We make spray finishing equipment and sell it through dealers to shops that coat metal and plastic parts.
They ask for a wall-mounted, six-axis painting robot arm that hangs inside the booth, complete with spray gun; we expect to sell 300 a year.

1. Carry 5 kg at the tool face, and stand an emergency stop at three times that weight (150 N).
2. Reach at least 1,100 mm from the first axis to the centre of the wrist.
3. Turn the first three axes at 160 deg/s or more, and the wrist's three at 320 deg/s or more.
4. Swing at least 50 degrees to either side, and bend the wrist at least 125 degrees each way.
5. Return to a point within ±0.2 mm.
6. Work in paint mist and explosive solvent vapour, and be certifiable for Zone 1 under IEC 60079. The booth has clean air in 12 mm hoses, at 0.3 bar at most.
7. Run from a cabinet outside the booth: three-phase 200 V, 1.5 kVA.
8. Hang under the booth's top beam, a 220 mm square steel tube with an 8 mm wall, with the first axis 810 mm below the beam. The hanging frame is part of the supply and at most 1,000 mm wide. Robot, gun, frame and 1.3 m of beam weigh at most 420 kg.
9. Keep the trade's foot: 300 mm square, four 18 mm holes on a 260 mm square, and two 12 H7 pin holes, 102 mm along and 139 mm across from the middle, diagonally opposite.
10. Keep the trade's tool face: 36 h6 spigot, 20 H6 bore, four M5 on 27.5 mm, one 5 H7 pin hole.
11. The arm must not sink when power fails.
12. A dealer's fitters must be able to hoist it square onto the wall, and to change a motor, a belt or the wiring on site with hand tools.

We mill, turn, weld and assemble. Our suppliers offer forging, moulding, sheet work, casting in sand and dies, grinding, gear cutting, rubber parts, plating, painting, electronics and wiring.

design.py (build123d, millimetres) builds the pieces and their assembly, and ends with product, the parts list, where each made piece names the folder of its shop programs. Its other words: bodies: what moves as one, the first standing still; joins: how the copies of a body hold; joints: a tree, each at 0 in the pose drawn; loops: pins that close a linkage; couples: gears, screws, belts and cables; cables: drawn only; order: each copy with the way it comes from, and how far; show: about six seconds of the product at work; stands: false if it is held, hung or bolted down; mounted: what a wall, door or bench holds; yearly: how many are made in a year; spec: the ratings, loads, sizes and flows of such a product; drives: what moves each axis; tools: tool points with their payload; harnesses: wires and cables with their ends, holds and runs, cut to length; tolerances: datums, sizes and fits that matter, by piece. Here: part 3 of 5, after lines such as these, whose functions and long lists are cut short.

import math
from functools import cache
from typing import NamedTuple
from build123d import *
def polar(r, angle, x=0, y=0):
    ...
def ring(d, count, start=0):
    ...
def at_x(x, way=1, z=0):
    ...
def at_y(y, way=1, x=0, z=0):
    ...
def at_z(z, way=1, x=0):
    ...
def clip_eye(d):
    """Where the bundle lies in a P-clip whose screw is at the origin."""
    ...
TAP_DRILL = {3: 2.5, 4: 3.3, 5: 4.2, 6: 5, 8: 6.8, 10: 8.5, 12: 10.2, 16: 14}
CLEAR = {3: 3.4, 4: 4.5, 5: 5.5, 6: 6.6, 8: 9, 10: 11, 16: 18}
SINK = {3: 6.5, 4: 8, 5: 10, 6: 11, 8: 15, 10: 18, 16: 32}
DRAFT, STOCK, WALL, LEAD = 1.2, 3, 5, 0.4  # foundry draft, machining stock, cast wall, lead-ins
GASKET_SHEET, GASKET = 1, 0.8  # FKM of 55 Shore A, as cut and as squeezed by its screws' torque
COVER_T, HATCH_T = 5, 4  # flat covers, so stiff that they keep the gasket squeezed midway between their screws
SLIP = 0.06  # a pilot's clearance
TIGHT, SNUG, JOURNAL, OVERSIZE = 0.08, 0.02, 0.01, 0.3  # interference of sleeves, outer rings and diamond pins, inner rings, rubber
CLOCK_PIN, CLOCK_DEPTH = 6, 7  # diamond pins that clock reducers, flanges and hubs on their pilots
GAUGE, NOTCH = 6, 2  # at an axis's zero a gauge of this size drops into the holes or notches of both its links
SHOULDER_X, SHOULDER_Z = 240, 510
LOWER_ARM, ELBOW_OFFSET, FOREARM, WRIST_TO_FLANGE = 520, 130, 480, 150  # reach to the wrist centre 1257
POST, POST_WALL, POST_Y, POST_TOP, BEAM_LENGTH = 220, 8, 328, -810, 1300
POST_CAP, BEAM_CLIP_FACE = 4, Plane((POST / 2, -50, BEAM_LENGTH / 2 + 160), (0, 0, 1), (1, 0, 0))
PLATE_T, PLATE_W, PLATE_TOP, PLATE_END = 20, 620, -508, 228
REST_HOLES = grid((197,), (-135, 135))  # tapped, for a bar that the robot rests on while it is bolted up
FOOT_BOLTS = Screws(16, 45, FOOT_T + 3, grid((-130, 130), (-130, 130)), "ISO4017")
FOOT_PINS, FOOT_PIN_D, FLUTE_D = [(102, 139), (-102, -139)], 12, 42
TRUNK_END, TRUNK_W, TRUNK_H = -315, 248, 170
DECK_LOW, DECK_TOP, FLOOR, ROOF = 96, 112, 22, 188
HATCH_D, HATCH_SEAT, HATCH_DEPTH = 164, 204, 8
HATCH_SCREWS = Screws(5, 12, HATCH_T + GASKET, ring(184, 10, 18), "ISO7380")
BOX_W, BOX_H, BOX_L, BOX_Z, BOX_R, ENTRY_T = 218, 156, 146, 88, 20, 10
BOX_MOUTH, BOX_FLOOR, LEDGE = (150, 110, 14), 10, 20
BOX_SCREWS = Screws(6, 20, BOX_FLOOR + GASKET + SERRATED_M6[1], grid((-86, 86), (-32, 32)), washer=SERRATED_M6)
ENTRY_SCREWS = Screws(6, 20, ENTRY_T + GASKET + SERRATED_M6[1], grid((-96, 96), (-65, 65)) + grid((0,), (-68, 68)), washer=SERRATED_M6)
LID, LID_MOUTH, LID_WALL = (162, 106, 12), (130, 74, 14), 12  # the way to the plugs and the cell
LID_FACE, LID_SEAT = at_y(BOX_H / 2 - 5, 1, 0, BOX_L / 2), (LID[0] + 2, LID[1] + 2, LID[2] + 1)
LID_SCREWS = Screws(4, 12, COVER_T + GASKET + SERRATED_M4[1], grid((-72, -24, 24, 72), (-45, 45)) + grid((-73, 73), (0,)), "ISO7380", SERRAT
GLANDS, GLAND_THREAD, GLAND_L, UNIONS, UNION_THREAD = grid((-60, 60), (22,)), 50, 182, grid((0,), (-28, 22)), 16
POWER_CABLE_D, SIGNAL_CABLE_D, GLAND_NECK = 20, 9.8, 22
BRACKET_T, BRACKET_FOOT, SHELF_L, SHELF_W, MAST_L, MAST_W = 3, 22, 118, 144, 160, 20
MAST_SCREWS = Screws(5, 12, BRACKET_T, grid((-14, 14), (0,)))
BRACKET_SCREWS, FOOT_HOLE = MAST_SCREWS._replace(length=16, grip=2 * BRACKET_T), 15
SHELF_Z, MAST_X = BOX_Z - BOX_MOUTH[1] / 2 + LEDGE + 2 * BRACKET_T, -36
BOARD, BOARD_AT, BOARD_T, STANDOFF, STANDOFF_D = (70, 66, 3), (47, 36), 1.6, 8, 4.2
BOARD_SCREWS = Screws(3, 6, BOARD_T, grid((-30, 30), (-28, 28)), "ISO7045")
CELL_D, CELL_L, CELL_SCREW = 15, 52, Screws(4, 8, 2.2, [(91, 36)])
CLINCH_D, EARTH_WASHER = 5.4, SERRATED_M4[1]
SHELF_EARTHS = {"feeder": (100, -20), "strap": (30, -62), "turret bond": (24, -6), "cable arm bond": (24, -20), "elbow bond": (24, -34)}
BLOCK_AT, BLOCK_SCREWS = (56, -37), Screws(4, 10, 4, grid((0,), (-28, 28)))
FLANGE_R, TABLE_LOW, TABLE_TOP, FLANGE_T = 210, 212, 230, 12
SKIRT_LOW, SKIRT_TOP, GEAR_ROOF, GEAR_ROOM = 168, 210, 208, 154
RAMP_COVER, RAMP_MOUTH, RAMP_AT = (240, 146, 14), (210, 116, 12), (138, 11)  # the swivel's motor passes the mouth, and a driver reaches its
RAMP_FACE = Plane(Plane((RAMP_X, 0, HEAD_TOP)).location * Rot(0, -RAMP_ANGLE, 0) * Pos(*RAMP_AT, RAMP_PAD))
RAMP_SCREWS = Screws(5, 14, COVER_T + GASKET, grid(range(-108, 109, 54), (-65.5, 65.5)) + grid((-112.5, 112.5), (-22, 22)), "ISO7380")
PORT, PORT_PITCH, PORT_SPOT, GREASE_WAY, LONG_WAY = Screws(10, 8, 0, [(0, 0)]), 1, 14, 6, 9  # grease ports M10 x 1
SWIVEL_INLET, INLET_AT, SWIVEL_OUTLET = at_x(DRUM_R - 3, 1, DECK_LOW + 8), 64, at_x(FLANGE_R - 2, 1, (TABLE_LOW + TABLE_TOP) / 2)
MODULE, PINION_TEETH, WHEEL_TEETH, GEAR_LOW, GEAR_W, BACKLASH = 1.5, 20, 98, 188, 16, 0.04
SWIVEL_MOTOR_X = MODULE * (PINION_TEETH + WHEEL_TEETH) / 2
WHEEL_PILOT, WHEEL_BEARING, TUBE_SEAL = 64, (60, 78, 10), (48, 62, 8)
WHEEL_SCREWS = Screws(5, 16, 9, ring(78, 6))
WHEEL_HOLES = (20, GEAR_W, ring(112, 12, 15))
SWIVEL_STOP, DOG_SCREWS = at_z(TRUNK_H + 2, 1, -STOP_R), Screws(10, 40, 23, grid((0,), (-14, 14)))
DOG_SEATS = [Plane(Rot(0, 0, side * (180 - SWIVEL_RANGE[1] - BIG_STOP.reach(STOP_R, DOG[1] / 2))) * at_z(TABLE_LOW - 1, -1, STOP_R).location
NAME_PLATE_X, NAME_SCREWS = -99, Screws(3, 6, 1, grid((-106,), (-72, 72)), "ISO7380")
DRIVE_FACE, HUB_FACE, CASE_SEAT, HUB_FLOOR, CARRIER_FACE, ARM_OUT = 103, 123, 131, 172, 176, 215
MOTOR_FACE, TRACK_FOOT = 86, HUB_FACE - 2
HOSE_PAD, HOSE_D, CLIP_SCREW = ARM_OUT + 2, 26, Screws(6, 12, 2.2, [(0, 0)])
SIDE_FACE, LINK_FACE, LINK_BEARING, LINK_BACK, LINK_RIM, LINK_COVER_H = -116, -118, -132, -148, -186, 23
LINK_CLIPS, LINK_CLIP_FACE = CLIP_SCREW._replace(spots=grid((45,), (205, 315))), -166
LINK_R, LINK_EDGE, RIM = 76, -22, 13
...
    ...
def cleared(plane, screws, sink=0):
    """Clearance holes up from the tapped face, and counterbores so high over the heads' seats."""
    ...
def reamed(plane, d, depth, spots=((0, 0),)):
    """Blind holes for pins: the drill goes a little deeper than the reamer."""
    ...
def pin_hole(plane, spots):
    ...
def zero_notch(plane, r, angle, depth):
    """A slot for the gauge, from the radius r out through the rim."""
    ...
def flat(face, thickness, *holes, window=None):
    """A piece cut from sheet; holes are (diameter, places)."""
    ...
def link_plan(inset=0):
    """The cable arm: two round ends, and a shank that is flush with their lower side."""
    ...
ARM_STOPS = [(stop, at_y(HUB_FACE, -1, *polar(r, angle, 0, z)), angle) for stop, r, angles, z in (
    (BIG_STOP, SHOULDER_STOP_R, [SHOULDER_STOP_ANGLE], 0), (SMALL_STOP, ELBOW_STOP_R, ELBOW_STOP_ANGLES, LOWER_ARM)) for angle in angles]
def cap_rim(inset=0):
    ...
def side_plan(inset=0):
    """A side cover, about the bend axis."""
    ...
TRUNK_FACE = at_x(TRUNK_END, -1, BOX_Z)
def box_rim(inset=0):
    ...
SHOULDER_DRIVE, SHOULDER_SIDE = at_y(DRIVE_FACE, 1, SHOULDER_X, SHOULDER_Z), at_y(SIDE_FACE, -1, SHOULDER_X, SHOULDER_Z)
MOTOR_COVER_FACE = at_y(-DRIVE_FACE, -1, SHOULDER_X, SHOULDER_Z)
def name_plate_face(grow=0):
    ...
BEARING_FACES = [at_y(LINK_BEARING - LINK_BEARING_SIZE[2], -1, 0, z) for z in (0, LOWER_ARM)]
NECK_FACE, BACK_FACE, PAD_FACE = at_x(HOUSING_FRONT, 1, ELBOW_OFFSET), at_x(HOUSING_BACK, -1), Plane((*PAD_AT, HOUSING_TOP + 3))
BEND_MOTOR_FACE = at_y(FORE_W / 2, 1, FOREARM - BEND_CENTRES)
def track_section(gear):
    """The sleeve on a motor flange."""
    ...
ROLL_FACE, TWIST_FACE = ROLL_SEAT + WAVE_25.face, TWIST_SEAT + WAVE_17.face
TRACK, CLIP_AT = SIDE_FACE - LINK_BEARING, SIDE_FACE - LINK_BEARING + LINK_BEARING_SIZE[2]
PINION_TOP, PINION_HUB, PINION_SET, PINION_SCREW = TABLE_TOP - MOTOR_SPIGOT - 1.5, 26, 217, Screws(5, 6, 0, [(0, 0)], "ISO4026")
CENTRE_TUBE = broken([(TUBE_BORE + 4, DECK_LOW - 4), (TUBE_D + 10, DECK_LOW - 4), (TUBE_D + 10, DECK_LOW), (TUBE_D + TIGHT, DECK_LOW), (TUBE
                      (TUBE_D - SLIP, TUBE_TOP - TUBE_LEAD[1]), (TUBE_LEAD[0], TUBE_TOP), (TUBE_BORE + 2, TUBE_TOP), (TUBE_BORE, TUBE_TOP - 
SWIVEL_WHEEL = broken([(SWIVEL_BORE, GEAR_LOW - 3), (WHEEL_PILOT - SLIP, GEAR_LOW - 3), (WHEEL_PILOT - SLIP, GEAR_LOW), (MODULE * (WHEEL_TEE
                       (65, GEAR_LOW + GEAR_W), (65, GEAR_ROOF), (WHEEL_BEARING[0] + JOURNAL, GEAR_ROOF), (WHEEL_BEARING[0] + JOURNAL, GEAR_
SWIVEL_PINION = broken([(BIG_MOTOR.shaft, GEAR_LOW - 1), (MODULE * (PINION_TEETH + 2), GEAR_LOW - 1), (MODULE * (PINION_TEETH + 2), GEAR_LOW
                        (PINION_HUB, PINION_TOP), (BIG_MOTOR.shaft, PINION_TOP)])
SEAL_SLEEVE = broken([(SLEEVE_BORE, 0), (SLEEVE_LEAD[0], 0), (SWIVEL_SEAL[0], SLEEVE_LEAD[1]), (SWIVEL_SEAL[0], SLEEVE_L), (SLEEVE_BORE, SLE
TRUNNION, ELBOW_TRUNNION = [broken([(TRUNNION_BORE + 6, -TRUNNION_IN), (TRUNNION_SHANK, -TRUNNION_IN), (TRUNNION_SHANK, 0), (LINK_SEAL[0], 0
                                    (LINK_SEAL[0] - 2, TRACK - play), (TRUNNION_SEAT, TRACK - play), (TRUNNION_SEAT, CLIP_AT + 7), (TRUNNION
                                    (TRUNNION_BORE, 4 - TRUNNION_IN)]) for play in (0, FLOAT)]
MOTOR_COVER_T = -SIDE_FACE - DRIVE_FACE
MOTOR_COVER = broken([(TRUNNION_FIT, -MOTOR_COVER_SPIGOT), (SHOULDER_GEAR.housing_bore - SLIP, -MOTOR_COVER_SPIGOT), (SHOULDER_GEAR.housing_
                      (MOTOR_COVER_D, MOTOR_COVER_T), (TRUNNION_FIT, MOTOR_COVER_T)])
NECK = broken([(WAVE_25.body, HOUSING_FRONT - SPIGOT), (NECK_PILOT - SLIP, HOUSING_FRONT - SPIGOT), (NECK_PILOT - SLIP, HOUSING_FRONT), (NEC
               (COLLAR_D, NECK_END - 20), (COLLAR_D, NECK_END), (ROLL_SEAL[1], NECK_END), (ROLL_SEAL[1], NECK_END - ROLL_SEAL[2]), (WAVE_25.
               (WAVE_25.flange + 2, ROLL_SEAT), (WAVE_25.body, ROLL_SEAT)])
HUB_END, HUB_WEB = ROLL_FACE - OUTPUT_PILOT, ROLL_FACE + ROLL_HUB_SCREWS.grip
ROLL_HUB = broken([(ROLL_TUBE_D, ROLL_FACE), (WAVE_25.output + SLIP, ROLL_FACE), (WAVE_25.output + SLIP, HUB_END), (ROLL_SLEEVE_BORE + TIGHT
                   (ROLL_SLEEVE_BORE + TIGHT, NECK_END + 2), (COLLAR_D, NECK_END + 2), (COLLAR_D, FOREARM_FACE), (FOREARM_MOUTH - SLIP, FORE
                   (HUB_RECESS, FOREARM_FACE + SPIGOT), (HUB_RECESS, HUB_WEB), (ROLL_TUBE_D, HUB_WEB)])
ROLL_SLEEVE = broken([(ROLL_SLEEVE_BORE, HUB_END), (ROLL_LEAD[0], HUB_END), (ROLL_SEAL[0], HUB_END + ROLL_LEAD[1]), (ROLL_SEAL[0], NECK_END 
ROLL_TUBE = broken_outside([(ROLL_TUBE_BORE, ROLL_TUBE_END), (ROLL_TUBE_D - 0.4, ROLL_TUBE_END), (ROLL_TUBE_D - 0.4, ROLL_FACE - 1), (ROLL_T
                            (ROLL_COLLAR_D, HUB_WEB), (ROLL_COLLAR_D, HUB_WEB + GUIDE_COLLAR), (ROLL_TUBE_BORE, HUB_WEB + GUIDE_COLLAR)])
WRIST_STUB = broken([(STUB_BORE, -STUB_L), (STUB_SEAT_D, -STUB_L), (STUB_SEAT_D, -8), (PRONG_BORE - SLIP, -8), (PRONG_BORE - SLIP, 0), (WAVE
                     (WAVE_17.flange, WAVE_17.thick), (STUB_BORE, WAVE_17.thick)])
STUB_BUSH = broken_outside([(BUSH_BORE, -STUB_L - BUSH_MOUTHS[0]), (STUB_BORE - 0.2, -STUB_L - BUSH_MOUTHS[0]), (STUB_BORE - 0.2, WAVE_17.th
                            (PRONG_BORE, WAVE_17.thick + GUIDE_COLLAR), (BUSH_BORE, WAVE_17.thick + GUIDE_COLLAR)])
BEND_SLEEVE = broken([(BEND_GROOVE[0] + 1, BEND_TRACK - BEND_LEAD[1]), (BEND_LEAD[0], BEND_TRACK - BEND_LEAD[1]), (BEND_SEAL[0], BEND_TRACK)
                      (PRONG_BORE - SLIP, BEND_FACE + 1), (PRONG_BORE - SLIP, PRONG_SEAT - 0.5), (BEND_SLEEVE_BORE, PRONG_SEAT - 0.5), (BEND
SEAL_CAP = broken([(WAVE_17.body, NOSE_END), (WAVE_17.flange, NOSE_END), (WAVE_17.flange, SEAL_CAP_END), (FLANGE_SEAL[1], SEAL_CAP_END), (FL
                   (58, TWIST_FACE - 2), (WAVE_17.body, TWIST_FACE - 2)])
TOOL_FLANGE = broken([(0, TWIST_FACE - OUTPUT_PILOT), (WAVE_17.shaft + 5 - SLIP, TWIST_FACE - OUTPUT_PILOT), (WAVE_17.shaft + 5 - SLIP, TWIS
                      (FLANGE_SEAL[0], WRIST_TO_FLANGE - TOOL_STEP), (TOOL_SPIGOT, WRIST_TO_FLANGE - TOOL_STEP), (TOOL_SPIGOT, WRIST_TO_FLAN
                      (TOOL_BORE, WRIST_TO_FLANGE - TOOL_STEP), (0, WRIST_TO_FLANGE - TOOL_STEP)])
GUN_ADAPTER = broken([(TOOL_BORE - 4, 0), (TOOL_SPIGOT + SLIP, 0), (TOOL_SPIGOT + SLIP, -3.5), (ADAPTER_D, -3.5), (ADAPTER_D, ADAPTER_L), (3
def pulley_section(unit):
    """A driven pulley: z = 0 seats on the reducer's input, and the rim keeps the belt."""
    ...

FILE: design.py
def make_centre_tube():
    return turned(CENTRE_TUBE)


def make_seal_sleeve():
    return turned(SEAL_SLEEVE)


def make_shoulder_sleeve():
    return turned(track_section(SHOULDER_GEAR))


def make_elbow_sleeve():
    return turned(track_section(ELBOW_GEAR))


def make_roll_sleeve():
    return turned(ROLL_SLEEVE)


def make_bend_sleeve():
    return turned(BEND_SLEEVE)


def make_motor_cover():
    with BuildPart() as lid:
        add(turned(MOTOR_COVER))
        cleared(Plane.XY, MOTOR_COVER_SCREWS, sink=MOTOR_COVER_T)
    return lid.part


def tooth_gaps(teeth, low, width):
    """Cuts involute gaps of 20 degrees; a tooth stands on +x."""
    pitch = MODULE * teeth / 2
    root, base = pitch - 1.25 * MODULE, pitch * math.cos(math.radians(20))
    involute = lambda r: math.tan(math.acos(base / r)) - math.acos(base / r)
    half = lambda r: math.degrees((math.pi * MODULE / 2 + BACKLASH) / (2 * pitch) + involute(r) - involute(pitch))
    radii = [max(root, base) + (pitch + 1.25 * MODULE - max(root, base)) * k / 5 for k in range(6)]
    with BuildSketch() as gap:
        with BuildLine():
            left = Spline(*[polar(r, half(r)) for r in radii])
            right = Spline(*[polar(r, -half(r)) for r in radii])
            Line(left @ 1, right @ 1)
            Polyline(left @ 0, *[polar(root, way * half(base)) for way in (1, -1) if root < base], right @ 0)
        make_face()
    extrude([Pos(0, 0, low) * Rot(0, 0, 360 * (k + 0.5) / teeth) * gap.face() for k in range(teeth)], width, dir=(0, 0, 1), mode=CUT)


def key_height(motor):  # from the axis to the key's back
    return motor.shaft / 2 + 0.4 * motor.key


def keyway(motor, low, high):
    with Locations((0, 0, low)):
        Box(key_height(motor) + KEY_ROOM, motor.key, high - low, align=(Align.MIN, Align.CENTER, Align.MIN), mode=CUT)


def make_swivel_wheel():
    with BuildPart() as wheel:
        add(turned(SWIVEL_WHEEL))
        tooth_gaps(WHEEL_TEETH, GEAR_LOW, GEAR_W)
        cleared(at_z(GEAR_LOW), WHEEL_SCREWS, sink=GEAR_W - WHEEL_SCREWS.grip)
        bore(at_z(GEAR_LOW + GEAR_W), *WHEEL_HOLES)
    return wheel.part


def make_swivel_pinion():
    with BuildPart() as pinion:
        add(turned(SWIVEL_PINION))
        tooth_gaps(PINION_TEETH, GEAR_LOW - 1, GEAR_W + 2)
        keyway(BIG_MOTOR, GEAR_LOW - 1, PINION_TOP)
        tapped(at_x(-PINION_HUB / 2 - 1, -1, PINION_SET), PINION_SCREW, through=9)
    return pinion.part


def trunnion(section, play):
    with BuildPart() as tube:
        add(turned(section))
        faced(at_z(CLIP_AT + play), disc(CIRCLIP[1]) - disc(CIRCLIP[0]), CIRCLIP[2] + 0.15)  # groove for a circlip DIN 471, 80
    return tube.part


def make_trunnion():
    return trunnion(TRUNNION, 0)


def make_elbow_trunnion():
    return trunnion(ELBOW_TRUNNION, FLOAT)


BELT_ROOM, SPIGOT_GAP = (44, 23), (40, SPIGOT)  # for the motor's pulley; the gap leaves the spigot no feather edges
NECK_POCKETS = (22, 68, [polar(71.5, side + angle) for side in (-90, 0, 90) for angle in (-21, 0, 21)])
NECK_NOTCH, ROLL_NOTCH = (at_z(NECK_END), COLLAR_D / 2 - NOTCH, 180, 8), (at_z(NECK_END + 2, -1), COLLAR_D / 2 - NOTCH, 90, 8)
CAP_NOTCH, TOOL_NOTCH = (at_z(SEAL_CAP_END), WAVE_17.flange / 2 - NOTCH, 165, 6), (at_z(WRIST_TO_FLANGE - TOOL_STEP), FLANGE_SEAL[0] / 2 - NOTCH, 255, 1.5)


def make_neck():
    back = at_z(HOUSING_FRONT - SPIGOT, -1)
    with BuildPart() as neck:
        add(turned(NECK))
        cleared(at_z(HOUSING_FRONT), NECK_SCREWS, sink=40)
        tapped(at_z(ROLL_SEAT), ROLL_CASE_SCREWS)
        bore(back, *NECK_POCKETS)
        pin_hole(at_z(HOUSING_FRONT, -1), turned_over([polar(*NECK_PIN)]))
        zero_notch(*NECK_NOTCH)
        bore(back, *BELT_ROOM, [(-ROLL_CENTRES, 0)])
        bore(back, *SPIGOT_GAP, [(-NECK_PILOT / 2, 0)])
        tapped(at_z(HOUSING_FRONT - SPIGOT, -1, -ROLL_CENTRES), ROLL_PLATE_SCREWS)
    return neck.part


def make_roll_hub():
    with BuildPart() as hub:
        add(turned(ROLL_HUB))
        cleared(at_z(ROLL_FACE), ROLL_HUB_SCREWS)
        tapped(at_z(HUB_WEB), ROLL_TUBE_SCREWS, through=ROLL_HUB_SCREWS.grip)
        cleared(at_z(FOREARM_FACE, -1), FOREARM_SCREWS, sink=10)
        bore(at_z(FOREARM_FACE), CLOCK_PIN, FOREARM_FACE - NECK_END, FOREARM_PIN)
        zero_notch(*ROLL_NOTCH)
    return hub.part


def harness_guide(section, mouths, level, screws):
    with BuildPart() as guide:
        add(turned(section))
        for end, radius in zip((0, -1), mouths):
            fillet(guide.faces().sort_by(Axis.Z)[end].inner_wires().edges(), radius)
        cleared(at_z(level), screws, sink=GUIDE_COLLAR)
    return guide.part


def make_roll_tube():
    return harness_guide(ROLL_TUBE, TUBE_MOUTHS, HUB_WEB, ROLL_TUBE_SCREWS)


def make_stub_bush():
    return harness_guide(STUB_BUSH, BUSH_MOUTHS, WAVE_17.thick, BUSH_SCREWS)


def groove_r(teeth):  # to the middle of a groove's round bottom
    return pitch_r(teeth) - BELT_LAND - GROOVE_DEPTH + GROOVE_W / 2

def pulley_teeth(teeth):
    """HTD 5M: each groove has a round bottom, flanks that open outward, and rounded tips."""
    tip, bottom = tip_d(teeth) / 2, groove_r(teeth)
    groove = outline([(bottom + out, 0, GROOVE_W / 2 + out * math.sin(math.radians(GROOVE_FLANK))) for out in (0, 4)])
    with BuildSketch() as section:
        Circle(tip)
        with PolarLocations(0, teeth):
            add(groove, mode=CUT)
        fillet([v for v in section.vertices() if math.hypot(v.X, v.Y) > tip - 0.01], GROOVE_TIP)
    return section.face()


def belt_grooves(teeth, low, width):
    extrude(at_z(low) * (disc(2 * pitch_r(teeth)) - pulley_teeth(teeth)), width, mode=CUT)


def driven_pulley(unit, screws):
    with BuildPart() as pulley:
        add(turned(pulley_section(unit)))
        belt_grooves(DRIVEN_TEETH, 1, PULLEY_W)
        cleared(Plane.XY, screws)
    return pulley.part


def make_roll_pulley():
    return driven_pulley(WAVE_25, ROLL_PULLEY_SCREWS)


def make_bend_pulley():
    return driven_pulley(WAVE_17, INPUT_SCREWS)


def make_wrist_stub():
    with BuildPart() as stub:
        add(turned(WRIST_STUB))
        cleared(Plane.XY, BEND_CASE_SCREWS)
        tapped(at_z(WAVE_17.thick), BUSH_SCREWS)
    return stub.part


def make_seal_cap():
    with BuildPart() as cap:
        add(turned(SEAL_CAP))
        cleared(at_z(TWIST_SEAT), TWIST_CASE_SCREWS, sink=10)
        zero_notch(*CAP_NOTCH)
    return cap.part


TOOL_PIN_AT = [(TOOL_PCD / 2, 0)]


def make_tool_flange():
    face = at_z(WRIST_TO_FLANGE)
    with BuildPart() as flange:
        add(turned(TOOL_FLANGE))
        cleared(at_z(TWIST_FACE), FLANGE_SCREWS, sink=5)
        bore(face, TOOL_SCREWS.m, TOOL_SCREWS.thread, TOOL_SCREWS.spots)
        bore(face, TAP_DRILL[TOOL_SCREWS.m], TOOL_DRILL, TOOL_SCREWS.spots)
        reamed(face, TOOL_PIN, TOOL_PIN_DEPTH, TOOL_PIN_AT)
        zero_notch(*TOOL_NOTCH)
    return flange.part


ADAPTER_FACE = Plane((0, -ADAPTER_FLAT, 0), x_dir=(0, 0, 1), z_dir=(0, -1, 0))


def make_gun_adapter():
    with BuildPart() as adapter:
        add(turned(GUN_ADAPTER))
        split(bisect_by=ADAPTER_FACE, keep=Keep.BOTTOM)
        cleared(Plane.XY, TOOL_SCREWS)
        bore(at_z(TOOL_SCREWS.grip), TOOL_PIN, TOOL_SCREWS.grip, TOOL_PIN_AT)
        tapped(ADAPTER_FACE, ADAPTER_SCREWS, through=ADAPTER_FLAT)
    return adapter.part


# ---------------------------------------------------------------- frame, sheet pieces and gaskets
def blunted(piece, bevel=1):
    """A piece of the frame, bevelled round the outside of its cut faces, so that paint covers the edges and they cut nobody."""
    with BuildPart() as body:
        add(piece)
        chamfer([e for f in body.faces().filter_by(Plane.XY) for e in f.outer_wire().edges()], bevel)
    return body.part


def box_tube(length):
    with BuildPart() as tube:
        with BuildSketch():
            RectangleRounded(POST, POST, 2 * POST_WALL)
            RectangleRounded(POST - 2 * POST_WALL, POST - 2 * POST_WALL, POST_WALL, mode=CUT)
        extrude(amount=length)
    return blunted(tube.part)


def make_frame_post():
    return box_tube(PLATE_END - POST_TOP - POST_CAP)


def make_post_cap():
    return blunted(flat(oblong(POST - POST_WALL, POST - POST_WALL, 1.5 * POST_WALL), POST_CAP))


def make_frame_beam():
    with BuildPart() as beam:
        add(box_tube(BEAM_LENGTH))
        tapped(BEAM_CLIP_FACE, CLIP_SCREW, through=POST_WALL)
    return beam.part


def holes(screws):
    return CLEAR[screws.m], screws.spots


def make_wall_plate():
    return blunted(flat(span(PLATE_TOP, PLATE_END, -PLATE_W / 2, PLATE_W / 2, 4), PLATE_T, (FOOT_BOLTS.m, FOOT_BOLTS.spots + REST_HOLES), (FOOT_PIN_D, FOOT_PINS)))


def make_hatch_cover():
    return flat(disc(HATCH_SEAT - 2), HATCH_T, holes(HATCH_SCREWS))


def make_hatch_gasket():
    return flat(disc(HATCH_SEAT - 2), GASKET_SHEET, holes(HATCH_SCREWS), window=disc(HATCH_D + 2))


def make_box_gasket():
    return flat(box_rim(3), GASKET_SHEET, holes(BOX_SCREWS), window=oblong(*BOX_MOUTH))


def make_box_lid():
    return flat(oblong(*LID), COVER_T, holes(LID_SCREWS))


def make_lid_gasket():
    return flat(oblong(*LID), GASKET_SHEET, holes(LID_SCREWS), window=oblong(*LID_MOUTH))


def make_bearing_retainer():  # makes the shoulder's trunnion bearing the locating one
    return flat(disc(RETAINER[0]), RETAINER_SCREWS.grip, holes(RETAINER_SCREWS), window=disc(RETAINER[1]))


def make_entry_plate():
    return flat(box_rim(), ENTRY_T, holes(ENTRY_SCREWS), (GLAND_THREAD + 0.5, GLANDS), (UNION_THREAD, UNIONS))


def make_entry_gasket():
    return flat(box_rim(), GASKET_SHEET, holes(ENTRY_SCREWS), window=oblong(BOX_W - 16, BOX_H - 38, 16))


def make_turret_cover():
    return flat(oblong(*RAMP_COVER), COVER_T, holes(RAMP_SCREWS))


def make_turret_gasket():
    return flat(oblong(*RAMP_COVER), GASKET_SHEET, holes(RAMP_SCREWS), window=oblong(*RAMP_MOUTH))


def make_name_plate():
    return flat(name_plate_face(), NAME_SCREWS.grip, holes(NAME_SCREWS))


def make_cable_arm_gasket():
    return flat(link_plan(0.5), GASKET_SHEET, holes(LINK_SCREWS), window=link_plan(RIM))


def make_elbow_gasket():
    with BuildSketch() as window:
        add(cap_rim(10))
        with Locations(*CAP_SCREWS.spots):
            Circle(10, mode=CUT)
    return flat(cap_rim(0.5), GASKET_SHEET, holes(CAP_SCREWS), window=window.face())


def make_side_gasket():
    return flat(side_plan(0.5), GASKET_SHEET, holes(SIDE_SCREWS), window=side_plan(RIM))


def make_tail_cover():
    return flat(oblong(*TAIL_COVER), COVER_T, holes(TAIL_SCREWS))


def make_tail_gasket():
    return flat(oblong(*TAIL_COVER), GASKET_SHEET, holes(TAIL_SCREWS), window=oblong(*TAIL_MOUTH))


def make_crotch_cap():
    return flat(oblong(*CROTCH_CAP), COVER_T, holes(CROTCH_SCREWS))


def make_crotch_gasket():
    return flat(oblong(*CROTCH_CAP), GASKET_SHEET, holes(CROTCH_SCREWS), window=disc(CROTCH_HOLE))


def turned_over(spots):
    return [(x, -y) for x, y in spots]


def slotted_plate(face, thickness, motor, screws, travel):
    with BuildPart() as plate:
        add(flat(face, thickness, (motor.screws.m, turned_over(motor.screws.spots)), window=disc(motor.pilot + 0.3)))
        with BuildSketch():
            with Locations(*screws.spots):
                SlotCenterToCenter(travel, CLEAR[screws.m])
        extrude(amount=thickness, mode=CUT)
    return plate.part


def make_motor_plate():
    return slotted_plate(oblong(*MOTOR_PLATE), MOTOR_PLATE_T, SMALL_MOTOR, PLATE_SCREWS, 4)


def make_roll_motor_plate():
    return slotted_plate(symmetric(ROLL_PLATE), ROLL_PLATE_T, MID_MOTOR, ROLL_PLATE_SCREWS, 3)


TAB_FACE, TAB_BEND = Plane((TAB_HOLE[0], TAB_TOP, TAB_HOLE[1]), x_dir=(-1, 0, 0), z_dir=(0, 1, 0)), TAB_TOP - 2 * BRACKET_T
WING_WINDOWS = {"power": (20.5, 8.5, 0.5), "encoders": (15.5, 6.5, 0.5)}


def tie_bar_face():
    """The flat part, up to the tab's bend."""
    x, y = TIE_SCREWS.spots[-1]
    with BuildSketch() as bar:
        add([oblong(140, 12, 4), span(*TIE_WING), span(TIE_WING[0], x + 5.5, y - 7, y + 7, 4), span(TIE_TAB[0], TIE_WING[1], 0, TAB_BEND - 2 * BRACKET_T, 4)])
        with Locations((TIE_TAB[0], 0)):
            Rectangle(TIE_TAB[1] - TIE_TAB[0], TAB_BEND, align=Align.MIN)
        add([disc(CLEAR[TIE_SCREWS.m], *spot) for spot in TIE_SCREWS.spots] + [disc(CLINCH_D, *TIE_HOLE), disc(NOZZLE_THREAD.m + 0.5, *WING_SPOTS["air"])], mode=CUT)
        add([oblong(*size, *WING_SPOTS[name]) for name, size in WING_WINDOWS.items()], mode=CUT)
    return bar.face()


def make_tie_bar():
    with BuildPart() as bar:
        extrude(tie_bar_face(), BRACKET_T)
        with BuildSketch(Plane.YZ.offset(TIE_TAB[0])) as tab:
            Polygon((0, 0), (TAB_TOP, 0), (TAB_TOP, TAB_L), (TAB_TOP - BRACKET_T, TAB_L), (TAB_TOP - BRACKET_T, BRACKET_T), (0, BRACKET_T), align=None)
            fillet(tab.vertices().sort_by_distance((TAB_TOP, 0))[0], 2 * BRACKET_T)
            fillet(tab.vertices().sort_by_distance((TAB_TOP - BRACKET_T, BRACKET_T))[0], BRACKET_T)
        extrude(amount=TIE_TAB[1] - TIE_TAB[0])
        bore(TAB_FACE, CLINCH_D, BRACKET_T)
    return bar.part


HANGER_EYE = (PAD_SIZE[0] / 2 + 14, 44)


def make_hose_hanger():
    with BuildSketch() as plate:
        add(oblong(*PAD_SIZE, 5))
        add(oblong(50, 22, 10, HANGER_EYE[0] - 14, HANGER_EYE[1]))
    return flat(plate.face(), PAD_T, holes(PAD_SCREWS), (8, [HANGER_EYE]))


def make_gun_arm():
    plate = outline([(ADAPTER_L, 24, 8), (GUN_ARM_ROOT, 0, GUN_ARM_TAIL), (ADAPTER_L, -24, 8), (GUN_X + 14, GUN_Z - 20, 8), (GUN_X + 14, GUN_Z + 20, 8), (150, 24, 20)])
    return flat(plate, GUN_ARM_T, holes(ADAPTER_SCREWS), holes(GUN_SCREWS))


def angle_bracket(leg, foot_w):
    """A leg along +x with its top on z = 0, and a foot bent down from it with its back on x = 0"""
    with BuildPart() as bracket:
        with BuildSketch(Plane.XZ) as section:
            Polygon((0, 0), (0, -BRACKET_FOOT), (BRACKET_T, -BRACKET_FOOT), (BRACKET_T, -BRACKET_T), (10, -BRACKET_T), (10, 0), align=None)
            fillet(section.vertices().sort_by_distance((0, 0))[0], 2 * BRACKET_T)
            fillet(section.vertices().sort_by_distance((BRACKET_T, -BRACKET_T))[0], BRACKET_T)
        extrude(amount=foot_w / 2, both=True)
        extrude(leg, BRACKET_T, dir=(0, 0, -1))
        bore(at_x(0, -1, -FOOT_HOLE), CLEAR[MAST_SCREWS.m], BRACKET_T, MAST_SCREWS.spots)
    return bracket.part


MAST_FOOT, SHELF_FOOT = 44, 100
STANDOFFS = [(BOARD_AT[0] + x, BOARD_AT[1] + y) for x, y in BOARD_SCREWS.spots]
CLINCH_SPOTS = [(BLOCK_AT[0] + x, BLOCK_AT[1] + y) for x, y in BLOCK_SCREWS.spots] + [*SHELF_EARTHS.values()] + CELL_SCREW.spots


def mast_leg():
    with BuildSketch() as leg:
        Polygon((8, -MAST_FOOT / 2), (20, -MAST_FOOT / 2), (100, -MAST_W / 2), (MAST_L, -MAST_W / 2), (MAST_L, MAST_W / 2), (100, MAST_W / 2), (20, MAST_FOOT / 2), (8, MAST_FOOT / 2), align=None)
        fillet(leg.vertices().group_by(Axis.X)[-1], 5)
    return leg.face()


def shelf_leg():
    with BuildSketch() as leg:
        add(span(8, SHELF_L, -SHELF_W / 2, SHELF_W / 2, 4))
        with Locations(*STANDOFFS):
            Circle(STANDOFF_D / 2, mode=CUT)
        with Locations(*CLINCH_SPOTS):
            Circle(CLINCH_D / 2, mode=CUT)
    return leg.face()


def make_harness_mast():
    return angle_bracket(mast_leg(), MAST_FOOT)


def make_connector_bracket():
    return angle_bracket(shelf_leg(), SHELF_FOOT)


def make_encoder_board():
    return flat(oblong(*BOARD), BOARD_T, (3.2, BOARD_SCREWS.spots))


def motor_section(motor):
    """The frame behind the flange: its corners are cut back for the screws."""
    with BuildSketch() as section:
        Rectangle(motor.frame, motor.frame)
        across = 2 * math.hypot(*motor.screws.spots[0]) - SINK[motor.screws.m] - 1
        Rectangle(across, across, rotation=45, mode=Mode.INTERSECT)
    return section.face()


def motor_sockets(motor):
    """Mouths of the power and the encoder socket, which look backward, and the size of each."""
    big, z = motor.frame == BIG_MOTOR.frame, -motor.sockets
    x = motor.frame / 2 + (6 if big else 5)
    return [((x, 9 if big else 6, z), (10, 14.2) if big else (7.3, 10.3)), ((x, -9 if big else -6, z), (5.4, 8.2))]


def motor_stator(motor):
    with BuildPart() as stator:
        with BuildSketch():
            Rectangle(motor.frame, motor.frame)
            Circle(motor.diagonal / 2, mode=Mode.INTERSECT)
        extrude(amount=-motor.flange)
        extrude(motor_section(motor), -motor.flange - motor.stator)
        Cylinder((motor.pilot - SLIP) / 2, MOTOR_SPIGOT, align=UP)
        (x, y, z), _ = motor_sockets(motor)[0]
        with Locations((x - 3, 0, z)):
            Box(2 * x - motor.frame + 6, 4 * y, 20, align=UP)
        for mouth, size in motor_sockets(motor):
            with Locations(mouth):
                Box(*size, 10, align=UP, mode=CUT)
        bore(Plane.XY, CLEAR[motor.screws.m], motor.flange, turned_over(motor.screws.spots))
        bore(at_z(-motor.flange - 4), motor.frame / 2 + 1, motor.stator - 8)
        Hole(motor.shaft / 2 + 0.05)
    return stator.part


def motor_rotor(motor):
    core, back = -motor.flange - 4.2, -motor.flange - motor.stator + 4.2
    end = -motor.flange - motor.stator - motor.brake - motor.encoder / 2
    with BuildPart() as rotor:
        add(turned([(0, motor.reach), (motor.shaft - 1, motor.reach), (motor.shaft, motor.reach - 0.5), (motor.shaft, core), (motor.frame / 2, core), (motor.frame / 2, back), (motor.shaft, back), (motor.shaft, end), (0, end)]))
        with Locations((0, 0, motor.reach - 2)):  # parallel key, DIN 6885
            Box(key_height(motor), motor.key - 0.02, 0.56 * motor.reach, align=(Align.MIN, Align.CENTER, Align.MAX))
        tapped(at_z(motor.reach), TWIST_DRAW_SCREW if motor is SMALL_MOTOR else DRAW_SCREW)
    return rotor.part


def motor_brake(motor):
    with BuildPart() as brake:
        extrude(at_z(-motor.flange - motor.stator) * motor_section(motor), -motor.brake)
        bore(at_z(-motor.flange - motor.stator), motor.shaft + 0.6, motor.brake)
    return brake.part


def motor_encoder(motor):
    top, d = -motor.flange - motor.stator - motor.brake, min(motor.frame - 4, 64)
    return turned([(motor.shaft + 1, top), (d, top), (d, top - motor.encoder + 3), (d - 6, top - motor.encoder), (0, top - motor.encoder), (0, top - motor.encoder / 2 - 1), (motor.shaft + 1, top - motor.encoder / 2 - 1)])


def cycloid_case(gear):
    low, top = CASE_SEAT - CASE_PILOT, CASE_SEAT + CASE_FLANGE
    with BuildPart() as case:
        add(turned(broken([(gear.carrier + 0.6, low), (gear.pilot - SLIP, low), (gear.pilot - SLIP, CASE_SEAT), (gear.flange, CASE_SEAT), (gear.flange, top), (gear.pilot, top),
                           (gear.pilot, HUB_FLOOR - 2), (gear.carrier + 0.6, HUB_FLOOR - 2)])))
        cleared(at_z(DRIVE_FACE), gear.case_screws)
    return case.part


def cycloid_carrier(gear):
    low, spur = CASE_SEAT - CASE_PILOT, (gear.gears - gear.hub) / 2 - 2
    with BuildPart() as carrier:
        add(turned(broken([(gear.hub + 1, low), (gear.carrier, low), (gear.carrier, CARRIER_FACE), (gear.hub + 1, CARRIER_FACE)])))
        with Locations(*[(x, y, low) for x, y in ring(gear.hub + spur + 0.6, 3)]):  # three crankshafts with their spur gears
            Cylinder(5, 11, align=DOWN)
            with Locations((0, 0, -2)):
                Cylinder(spur / 2, 7, align=DOWN)
        bore(at_z(CARRIER_FACE), gear.carrier_screws.m, gear.carrier_screws.thread, gear.carrier_screws.spots)
        pin_hole(at_z(CARRIER_FACE), gear.carrier_pin)
    return carrier.part


def cycloid_input(gear):
    low, end = MOTOR_FACE + MOTOR_SPIGOT + 1, MOTOR_FACE + gear.motor.reach
    with BuildPart() as pinion:
        add(turned(broken([(gear.motor.shaft, low), (gear.hub, low), (gear.hub, end + DRAW_SCREW.grip), (0, end + DRAW_SCREW.grip), (0, end), (gear.motor.shaft, end)])))
        keyway(gear.motor, low, end)
        cleared(at_z(end), DRAW_SCREW)
    return pinion.part


CASE_LOW, CASE_TOP = DECK_TOP + 8, GEAR_LOW - 4


def make_swivel_reducer_case():
    with BuildPart() as case:
        add(turned(broken([(SWIVEL_CARRIER + 0.6, CASE_LOW), (SWIVEL_PILOT, CASE_LOW), (SWIVEL_PILOT, SKIRT_LOW - CASE_FLANGE), (SWIVEL_FLANGE, SKIRT_LOW - CASE_FLANGE), (SWIVEL_FLANGE, SKIRT_LOW),
                           (SWIVEL_PILOT, SKIRT_LOW), (SWIVEL_PILOT, CASE_TOP), (SWIVEL_CARRIER + 0.6, CASE_TOP)])))
        cleared(at_z(SKIRT_LOW, -1), SWIVEL_CASE_SCREWS)
    return case.part


def make_swivel_reducer_carrier():
    with BuildPart() as carrier:
        add(turned(broken([(SWIVEL_BORE, DECK_TOP), (SWIVEL_CARRIER, DECK_TOP), (SWIVEL_CARRIER, CASE_TOP - 2), (CENTRE_GEAR_D + 0.6, CASE_TOP - 2), (CENTRE_GEAR_D + 0.6, SKIRT_LOW - 4.3), (SWIVEL_BORE, SKIRT_LOW - 4.3)])))
        bore(at_z(DECK_TOP, -1), SWIVEL_CARRIER_SCREWS.m, SWIVEL_CARRIER_SCREWS.thread, SWIVEL_CARRIER_SCREWS.spots)
        pin_hole(at_z(DECK_TOP, -1), turned_over(SWIVEL_PIN))
        bore(at_z(CASE_TOP), GREASE_WAY, CASE_TOP - DECK_TOP, [(INLET_AT, 0)])
    return carrier.part


def make_swivel_centre_gear():
    with BuildPart() as gear:
        add(turned([(SWIVEL_BORE, SKIRT_LOW - 4), (CENTRE_GEAR_D, SKIRT_LOW - 4), (CENTRE_GEAR_D, GEAR_LOW), (WHEEL_PILOT, GEAR_LOW), (WHEEL_PILOT, GEAR_LOW - 4), (SWIVEL_BORE, GEAR_LOW - 4)]))
        bore(at_z(GEAR_LOW), WHEEL_SCREWS.m, WHEEL_SCREWS.thread, WHEEL_SCREWS.spots)
    return gear.part


CAM = (-18, -10)  # the wave generator's cam with its flexible bearing


def wave_housing(unit, screws):
    with BuildPart() as case:
        add(turned(broken([(unit.shaft + 0.6, -unit.depth), (unit.body - SLIP, -unit.depth), (unit.body - SLIP, 0), (unit.flange, 0), (unit.flange, unit.thick), (unit.body - SLIP, unit.thick),
                           (unit.body - SLIP, unit.face - 3), (unit.output + 0.6, unit.face - 3), (unit.output + 0.6, 2), (unit.shaft + 0.6, 2),
                           (unit.shaft + 0.6, CAM[1] + 0.3), (unit.output - 11, CAM[1] + 0.3), (unit.output - 11, CAM[0] - 0.3), (unit.shaft + 0.6, CAM[0] - 0.3)])))
        bore(at_z(unit.thick), CLEAR[screws.m], unit.thick, screws.spots)
    return case.part


def wave_output(unit, screws):
    with BuildPart() as output:
        add(turned(broken([(unit.shaft + 0.6, 2.3), (unit.output, 2.3), (unit.output, unit.face), (unit.shaft + 5, unit.face), (unit.shaft + 5, unit.face - 2.5), (unit.shaft + 0.6, unit.face - 2.5)])))
        bore(at_z(unit.face), screws.m, screws.thread, screws.spots)
    return output.part


def wave_input(unit, screws):
    with BuildPart() as shaft:
        add(turned([(unit.bore, -unit.tail), (unit.input, -unit.tail), (unit.input, -unit.depth - 0.4), (unit.shaft, -unit.depth - 0.4), (unit.shaft, CAM[0]),
                    (unit.output - 12, CAM[0]), (unit.output - 12, CAM[1]), (unit.shaft, CAM[1]), (unit.shaft, unit.face - 3), (unit.bore, unit.face - 3)]))
        bore(at_z(-unit.tail, -1), screws.m, screws.thread, screws.spots)
    return shaft.part


def make_twist_wave_generator():  # its Oldham hub is drawn in one with the cam
    unit, end = TWIST_WAVE, TWIST_MOTOR_X + SMALL_MOTOR.reach - TWIST_SEAT
    with BuildPart() as cam:
        add(turned([(SMALL_MOTOR.shaft, -unit.tail), (unit.shaft, -unit.tail), (unit.shaft, CAM[0]), (unit.output - 12, CAM[0]), (unit.output - 12, CAM[1]), (unit.shaft, CAM[1]),
                    (unit.shaft, end + TWIST_DRAW_SCREW.grip), (0, end + TWIST_DRAW_SCREW.grip), (0, end), (SMALL_MOTOR.shaft, end)]))
        keyway(SMALL_MOTOR, -unit.tail, end)
        cleared(at_z(end), TWIST_DRAW_SCREW)
    return cam.part


def make_twist_reducer_output():
    with BuildPart() as output:
        add(wave_output(TWIST_WAVE, FLANGE_SCREWS))
        add(turned([(12, CAM[1] + 2.3), (TWIST_WAVE.shaft, CAM[1] + 2.3), (TWIST_WAVE.shaft, 4), (TWIST_WAVE.input, 4), (TWIST_WAVE.input, 8), (12, 8)]))  # hub of the flexspline
    return output.part


def bearing_ring(size, outer):
    """The row of balls is drawn as a bead of the outer ring, which runs in the inner ring's groove."""
    d, od, width = size
    pitch, ball = (d + od) / 2, (od - d) / 4
    with BuildPart() as race:
        add(flat(disc(od if outer else pitch - 0.6), width, window=disc(pitch + 0.6 if outer else d)))
        with Locations((0, 0, width / 2)):
            Torus(pitch / 2, ball / 2 + (0 if outer else 0.03), mode=Mode.ADD if outer else CUT)
    return race.part


def lip_seal(size, dust_lip=False):
    """The air side lies on z = 0; the lips are drawn as they sit on their shaft."""
    d, od, width = size[0], size[1] + OVERSIZE, size[2]
    heel = ((0.25, 0.3), (0, 0.1), (0, 0)) if dust_lip else ((0.25, 0),)
    return turned([(d + a * (od - d), b * width) for a, b in (*heel, (1, 0), (1, 1), (0.75, 1), (0.75, 0.3), (0.4, 0.3), (0.35, 0.95), (0, 0.8), (0, 0.65))])


def make_circlip():
    with BuildPart() as clip:
        add(flat(disc(CIRCLIP[1]), CIRCLIP[2], window=disc(CIRCLIP[0])))
        Box(CIRCLIP[1], 8, 10, align=(Align.MIN, Align.CENTER, Align.CENTER), mode=CUT)
    return clip.part


def pulley_tap(motor, set_screw):
    return at_x(-motor.shaft / 2 - set_screw.thread, -1)


def motor_pulley(motor, set_screw):
    """z = 0 is the middle of the belt."""
    tip, half = tip_d(MOTOR_TEETH), BELT_W / 2 + 1
    side = [(tip, half), (PULLEY_FLANGE, half), (PULLEY_FLANGE, half + 1.5), (motor.shaft, half + 1.5)]
    with BuildPart() as pulley:
        add(turned(turned_over(reversed(side)) + side))
        belt_grooves(MOTOR_TEETH, -half, 2 * half)
        keyway(motor, -10, 10)
        tapped(pulley_tap(motor, set_screw).offset(4), set_screw, through=14)
    return pulley.part


def timing_belt(teeth):
    """Round the motor's pulley at the origin and the driven one on +x."""
    wheels = [(0, 0, pitch_r(MOTOR_TEETH)), (belt_centres(teeth), 0, pitch_r(DRIVEN_TEETH))]
    line = outline(wheels).outer_wire()
    first = line.param_at_point((-pitch_r(MOTOR_TEETH), 0, 0))
    inside = []
    for k in range(teeth):
        for along, deep in BELT_TOOTH:
            s = (first + (k + along / BELT_PITCH) / teeth) % 1
            inside.append(line @ s + (line % s).rotate(Axis.Z, 90) * (BELT_LAND + deep))
    with BuildPart() as belt:
        extrude(Face(outline(wheels, -1.1).outer_wire(), [Wire.make_polygon(inside)]), BELT_W / 2, both=True)
    return belt.part


def buffer(stop):
    return pin(stop.d, stop.length, stop.pin - OVERSIZE)


def stop_pin(stop):
    return pin(stop.pin, stop.depth + stop.length)


def hexagon(across, low, high):
    with BuildPart() as nut:
        with BuildSketch(at_z(low)):
            RegularPolygon(across / 2, 6, major_radius=False)
        extrude(amount=high - low)
        add(turned([(0, low), (across - 1, low), (1.3 * across, low + 0.04 * across), (1.3 * across, high - 0.04 * across), (across - 1, high), (0, high)]), mode=Mode.INTERSECT)
    return nut.part


def cable_gland(cable_d):
    with BuildPart() as gland:
        add(turned([(0, -GLAND_NECK), (GLAND_THREAD, -GLAND_NECK), (GLAND_THREAD, 0), (56, 0), (56, 84), (50, 86), (50, 96), (62, 98), (62, GLAND_L - 4), (58, GLAND_L), (0, GLAND_L)]))
        for across, low, high in ((60, 0, 76), (66, 100, 126), (68, 140, 172)):
            add(hexagon(across, low, high))
        bore(at_z(GLAND_L), 53, 40)  # grips the conduit
        bore(at_z(GLAND_L), 38, GLAND_L)
        Hole(cable_d / 2)  # in the potting compound
    return gland.part


def lock_nut(m, across, thick):
    with BuildPart() as nut:
        add(hexagon(across, 0, thick))
        Hole(m / 2)
    return nut.part


def air_union(passage):
    with BuildPart() as union:
        add(turned([(0, -26), (12, -26), (12, -12), (UNION_THREAD, -12), (UNION_THREAD, 0), (21, 0), (21, 24), (18, 24), (18, 28), (0, 28)]))
        add(hexagon(22, 0, 9))
        Hole(passage / 2)
    return union.part


def make_purge_nozzle():
    with BuildPart() as nozzle:
        add(turned([(0, -NOZZLE_L), (10, -NOZZLE_L), (10, -NOZZLE_THREAD.length), (NOZZLE_THREAD.m, -NOZZLE_THREAD.length), (NOZZLE_THREAD.m, 0), (0, 0)]))
        add(hexagon(17, 0, 5))
        Hole(2)
    return nozzle.part


BULKHEAD_ENDS = (-17, 11)


def make_elbow_union():
    low, high = BULKHEAD_ENDS
    with BuildPart() as union:
        add(turned([(0, low), (10, low), (10, -NOZZLE_THREAD.length), (NOZZLE_THREAD.m, -NOZZLE_THREAD.length), (NOZZLE_THREAD.m, high), (0, high)]))
        add(hexagon(17, 0, 5))
        Hole(2)
    return union.part

def make_grease_plug():  # its taper of 1 in 16 is left out
    with BuildPart() as plug:
        add(turned(broken([(0, 0), (PORT.m, 0), (PORT.m, -PORT.length), (0, -PORT.length)], 0.6)))
        add(hexagon(5, -4, 1), mode=CUT)
    return plug.part


def make_clinch_nut():
    return turned([(4, -0.9), (CLINCH_D, -0.9), (CLINCH_D, 0), (7.9, 0), (7.9, 2), (4, 2)])


def p_clip(d, m=CLIP_SCREW.m):
    x, _, z = clip_eye(d)
    with BuildPart() as clip:
        with BuildSketch(Plane.XZ):
            add(disc(d + 5.8, x, z))
            Polygon((x, 0), (7, 0), (7, CLIP_SCREW.grip), (x, CLIP_SCREW.grip), align=None)
            add(disc(d, x, z), mode=CUT)
        extrude(amount=7.5, both=True)
        Hole(m / 2 + 0.2)
    return clip.part


BLOCK_SOCKETS = [(48, (39.4, 10)), (28, (28.3, 7.3))]


def make_power_connector():
    with BuildPart() as block:
        Box(24, 66, BLOCK_SCREWS.grip, align=UP)
        Box(24, 46, 58, align=UP)
        bore(at_z(BLOCK_SCREWS.grip), CLEAR[BLOCK_SCREWS.m], BLOCK_SCREWS.grip, BLOCK_SCREWS.spots)
        for z, size in BLOCK_SOCKETS:
            with Locations((-12, 0, z), (12, 0, z)):
                Box(20, *size, mode=CUT)
    return block.part


def make_eye_bolt():
    with BuildPart() as bolt:
        add(turned([(0, -EYE_SCREW.length), (EYE_SCREW.m, -EYE_SCREW.length), (EYE_SCREW.m, 0), (20, 0), (20, 4), (13, 7), (0, 7)]))
        with Locations((0, 0, 19)):
            Torus(14, 4, rotation=(90, 0, 90))
    return bolt.part


GUN_PORTS, HOSE_WAY = [(GUN_X - 30, 0, GUN_Z + 54), (GUN_X - 8, -12, GUN_Z + 60), (GUN_X - 8, 12, GUN_Z + 60)], (-3, -1, 1)
GUN_FITTINGS = [tuple(p + 8 * w for p, w in zip(port, HOSE_WAY)) for port in GUN_PORTS]


def make_spray_gun():
    """In the tool's frame: the regulator's drum, the body, the air cap with its horns, and three swivel elbows for the hoses."""
    axis = at_x(GUN_X, 1, GUN_Z)
    with BuildPart() as gun:
        extrude(axis.offset(-18) * oblong(2 * ADAPTER_FLAT, 58, 7), 58)
        add(turned([(0, 40), (34, 40), (34, 46), (42, 46), (42, 62), (34, 66), (8, 68), (4, 73), (0, 73)], axis))
        with Locations(*[(GUN_X + 72, 0, GUN_Z + way * 13) for way in (1, -1)]):
            Box(18, 9, 7)
        add(turned([(0, -58), (30, -58), (30, -44), (50, -38), (56, -38), (56, 30), (44, 38), (0, 38)], Plane((GUN_X - 44, 0, GUN_Z))))
        for port in GUN_PORTS:
            with Locations(port):
                Cylinder(5, 34, align=DOWN)
                Sphere(7)
            add(turned([(0, 0), (10, 0), (10, 12), (0, 12)], Plane(port, z_dir=HOSE_WAY)))
            add(Plane(port, z_dir=HOSE_WAY) * hexagon(15, 10, 26.5))
        bore(at_y(-ADAPTER_FLAT, -1), GUN_SCREWS.m, GUN_SCREWS.thread, GUN_SCREWS.spots)
    return gun.part


@cache
def screw(kind, m, length):
    """Origin in the face that bears on the work; the shank points to -z."""
    key = {3: 2.5, 4: 3, 5: 4, 6: 5, 8: 6, 10: 8}.get(m)
    with BuildPart() as body:
        add(turned([(0, 0), (m, 0), (m, 0.12 * m - length), (0.76 * m, -length), (0, -length)]))
        if kind == "ISO4017":
            add(hexagon(1.5 * m, 0, 0.625 * m))
        elif kind == "ISO4026":
            add(hexagon(m / 2, -2.3, 1), mode=CUT)
        else:
            d, high, crown, rim = {"ISO4762": ({3: 5.5, 4: 7, 5: 8.5, 6: 10, 8: 13, 10: 16}[m], m, 0.9, 0.9), "ISO7380": (1.9 * m, 0.55 * m, 0.5, 0.3), "ISO7045": (5.6, 2.4, 0.6, 0.5)}[kind]
            add(turned([(0, 0), (d, 0), (d, rim * high), (crown * d, high), (0, high)]))
            with BuildSketch(at_z(high)):
                RegularPolygon(key / 2 if kind == "ISO4762" else 0.3 * m, 6, major_radius=False)
            extrude(amount=-0.55 * high, mode=CUT)
    return body.part


def pin(d, length, hole=0):
    return turned(broken([(hole, 0), (d, 0), (d, length), (hole, length)], 0.2))


def diamond_pin(d, length, shank):
    """Works with a round pin or a pilot that lies along x: its head bears on two narrow lands, so their distance may vary"""
    with BuildPart() as locator:
        add(turned(broken([(0, 0), (d + SNUG, 0), (d + SNUG, shank - LEAD), (d - SLIP, shank), (d - SLIP, length), (0, length)])))
        with BuildSketch(at_z(shank)):
            Circle(d)
            Polygon((d / 3, 0), (d / 10, d / 2), (-d / 10, d / 2), (-d / 3, 0), (-d / 10, -d / 2), (d / 10, -d / 2), align=None, mode=CUT)
        extrude(amount=length - shank, mode=CUT)
    return locator.part


# ---------------------------------------------------------------- places
def on(frame, plane, lift=0, turn=0):
    return frame * plane.location * Pos(0, 0, lift) * Rot(0, 0, turn)


def lifted(frame, z, turn=0):
    return on(frame, Plane.XY, z, turn)


def under(frame, z=0):
    return on(frame, at_z(z, -1))


def radial(frame, x, y):
    """A place whose x points away from the frame's axis."""
    return frame * Pos(x, y) * Rot(0, 0, math.degrees(math.atan2(y, x)))


BOX = on(BASE, TRUNK_FACE, GASKET)
ENTRY = lifted(BOX, BOX_L + GASKET + ENTRY_T)
SHELF = BASE * Pos(TRUNK_END - BRACKET_T, 0, SHELF_Z) * Rot(0, 0, 180)
BOARD_PLACE, BLOCK_PLACE = SHELF * Pos(*BOARD_AT, STANDOFF - BRACKET_T), SHELF * Pos(*BLOCK_AT)
PINION = BASE * Pos(SWIVEL_MOTOR_X, 0) * Rot(0, 0, 180 / PINION_TEETH)
SHOULDER_CASE, SHOULDER_OUT = on(BASE, at_y(0, 1, SHOULDER_X, SHOULDER_Z)), on(ARM, at_y(0))
ELBOW_CASE, ELBOW_OUT = on(ELBOW, at_y(0)), on(ARM, at_y(0, 1, 0, LOWER_ARM))
TRUNNIONS = [on(BASE, SHOULDER_SIDE), on(ELBOW, at_y(SIDE_FACE, -1))]
ROLL_CASE, ROLL_OUT = on(FORE, at_x(0), 0, 90), on(FORE, at_x(0))
NOSE, TWIST_OUT = on(WRIST, at_x(0)), on(WRIST, at_x(0), 0, -90)
ROLL_UNIT, BEND_UNIT, TWIST_UNIT = lifted(ROLL_CASE, ROLL_SEAT), on(WRIST, at_y(BEND_FACE + WAVE_17.face, -1)), lifted(NOSE, TWIST_SEAT)
ROLL_CAM = lifted(ROLL_UNIT, 0, 180 / DRIVEN_TEETH)  # half a tooth on, as its belt has an odd number
ROLL_INPUT, BEND_INPUT = under(ROLL_CAM, -WAVE_25.tail), under(BEND_UNIT, -WAVE_17.tail)
MOTOR_PLATES = [ROLL_CASE * Pos(-ROLL_CENTRES, 0, HOUSING_FRONT - SPIGOT - ROLL_PLATE_T), on(FORE, BEND_MOTOR_FACE)]
BELT_GAP = 12.5  # from a motor plate to the middle of its belt
BELTS = [lifted(plate, thickness + BELT_GAP) for plate, thickness in zip(MOTOR_PLATES, (ROLL_PLATE_T, MOTOR_PLATE_T))]
BIG_MOTORS = [on(BASE, at_z(TABLE_TOP, -1, SWIVEL_MOTOR_X), 0, -90), lifted(SHOULDER_CASE, MOTOR_FACE, 180)]
MID_MOTORS = [lifted(ELBOW_CASE, MOTOR_FACE, 180), lifted(MOTOR_PLATES[0], 0, 90)]  # elbow and roll
SMALL_MOTORS = [lifted(MOTOR_PLATES[1], 0, 180), lifted(NOSE, TWIST_MOTOR_X)]  # bend and twist
PULLEYS = [lifted(BELTS[0], 0, 90), lifted(BELTS[1], 0, 180)]
PULLEY_SETS = [on(place, pulley_tap(motor, set_screw), set_screw.length - set_screw.thread) for place, motor, set_screw in zip(PULLEYS, (MID_MOTOR, SMALL_MOTOR), (ROLL_SET_SCREW, PULLEY_SCREW))]
SIDES = [on(WRIST, at_y(way * FORE_W / 2, way)) for way in (1, -1)]
STOPS = [on(BASE, SWIVEL_STOP), *[on(ARM, face) for _, face, _ in ARM_STOPS]]
# Each clocking pin: its place, with z out of the piece that it is set in, and that piece
CLOCK_PINS = [(radial(face, *spots[0]), piece) for face, spots, piece in (
    (lifted(BASE, DECK_TOP), SWIVEL_PIN, "Base"), (lifted(SHOULDER_CASE, DRIVE_FACE), SHOULDER_GEAR.case_pin, "Turret"),
    (lifted(SHOULDER_OUT, CARRIER_FACE), SHOULDER_GEAR.carrier_pin, "Shoulder reducer carrier"), (lifted(ELBOW_CASE, DRIVE_FACE), ELBOW_GEAR.case_pin, "Elbow housing"),
    (lifted(ELBOW_OUT, CARRIER_FACE), ELBOW_GEAR.carrier_pin, "Elbow reducer carrier"), (lifted(ROLL_CASE, HOUSING_FRONT), [polar(*NECK_PIN)], "Elbow housing"),
    (lifted(ROLL_OUT, FOREARM_FACE), FOREARM_PIN, "Roll hub"))]
ARM_CLIPS = [on(ARM, at_y(LINK_CLIP_FACE, -1, *spot)) for spot in LINK_CLIPS.spots]
FOREARM_CLIP, HOSE_CLIP = on(WRIST, at_y(FORE_CLIP_FACE, -1, *FORE_CLIP.spots[0]), 0, 90), on(ARM, at_y(HOSE_PAD), 0, 170)
HATCH, RAMP, LINK_TOP, BACK, TAIL = under(BASE, HATCH_DEPTH), on(BASE, RAMP_FACE), on(ARM, at_y(LINK_RIM, -1)), on(ELBOW, BACK_FACE), on(WRIST, at_x(WRIST_TAIL, -1))
STUB, STUB_SEAT, FLANGE_FACE = on(WRIST, at_y(-PRONG_SEAT, -1)), on(WRIST, at_y(-WRIST_CHEEK)), lifted(TWIST_OUT, WRIST_TO_FLANGE)
NOZZLE, MOTOR_COVER_PLACE, DOGS = on(FORE, NOZZLE_FACE), on(BASE, MOTOR_COVER_FACE), [on(BASE, face) for face in DOG_SEATS]
GUN_SIDE = on(TOOL, at_y(-ADAPTER_FLAT, -1))
FRAME_Z = -PLATE_T - POST / 2
BEAM = on(BASE, at_y(-BEAM_LENGTH / 2, 1, POST_TOP - POST / 2, FRAME_Z))
BEAM_CLIP, BOX_LID, RETAINER_FACE, CROTCH_PLACE = on(BEAM, BEAM_CLIP_FACE), on(BOX, LID_FACE), on(ARM, BEARING_FACES[0]), on(FORE, CROTCH_FACE)
TIE_BAR = on(ELBOW, TIE_FACE)
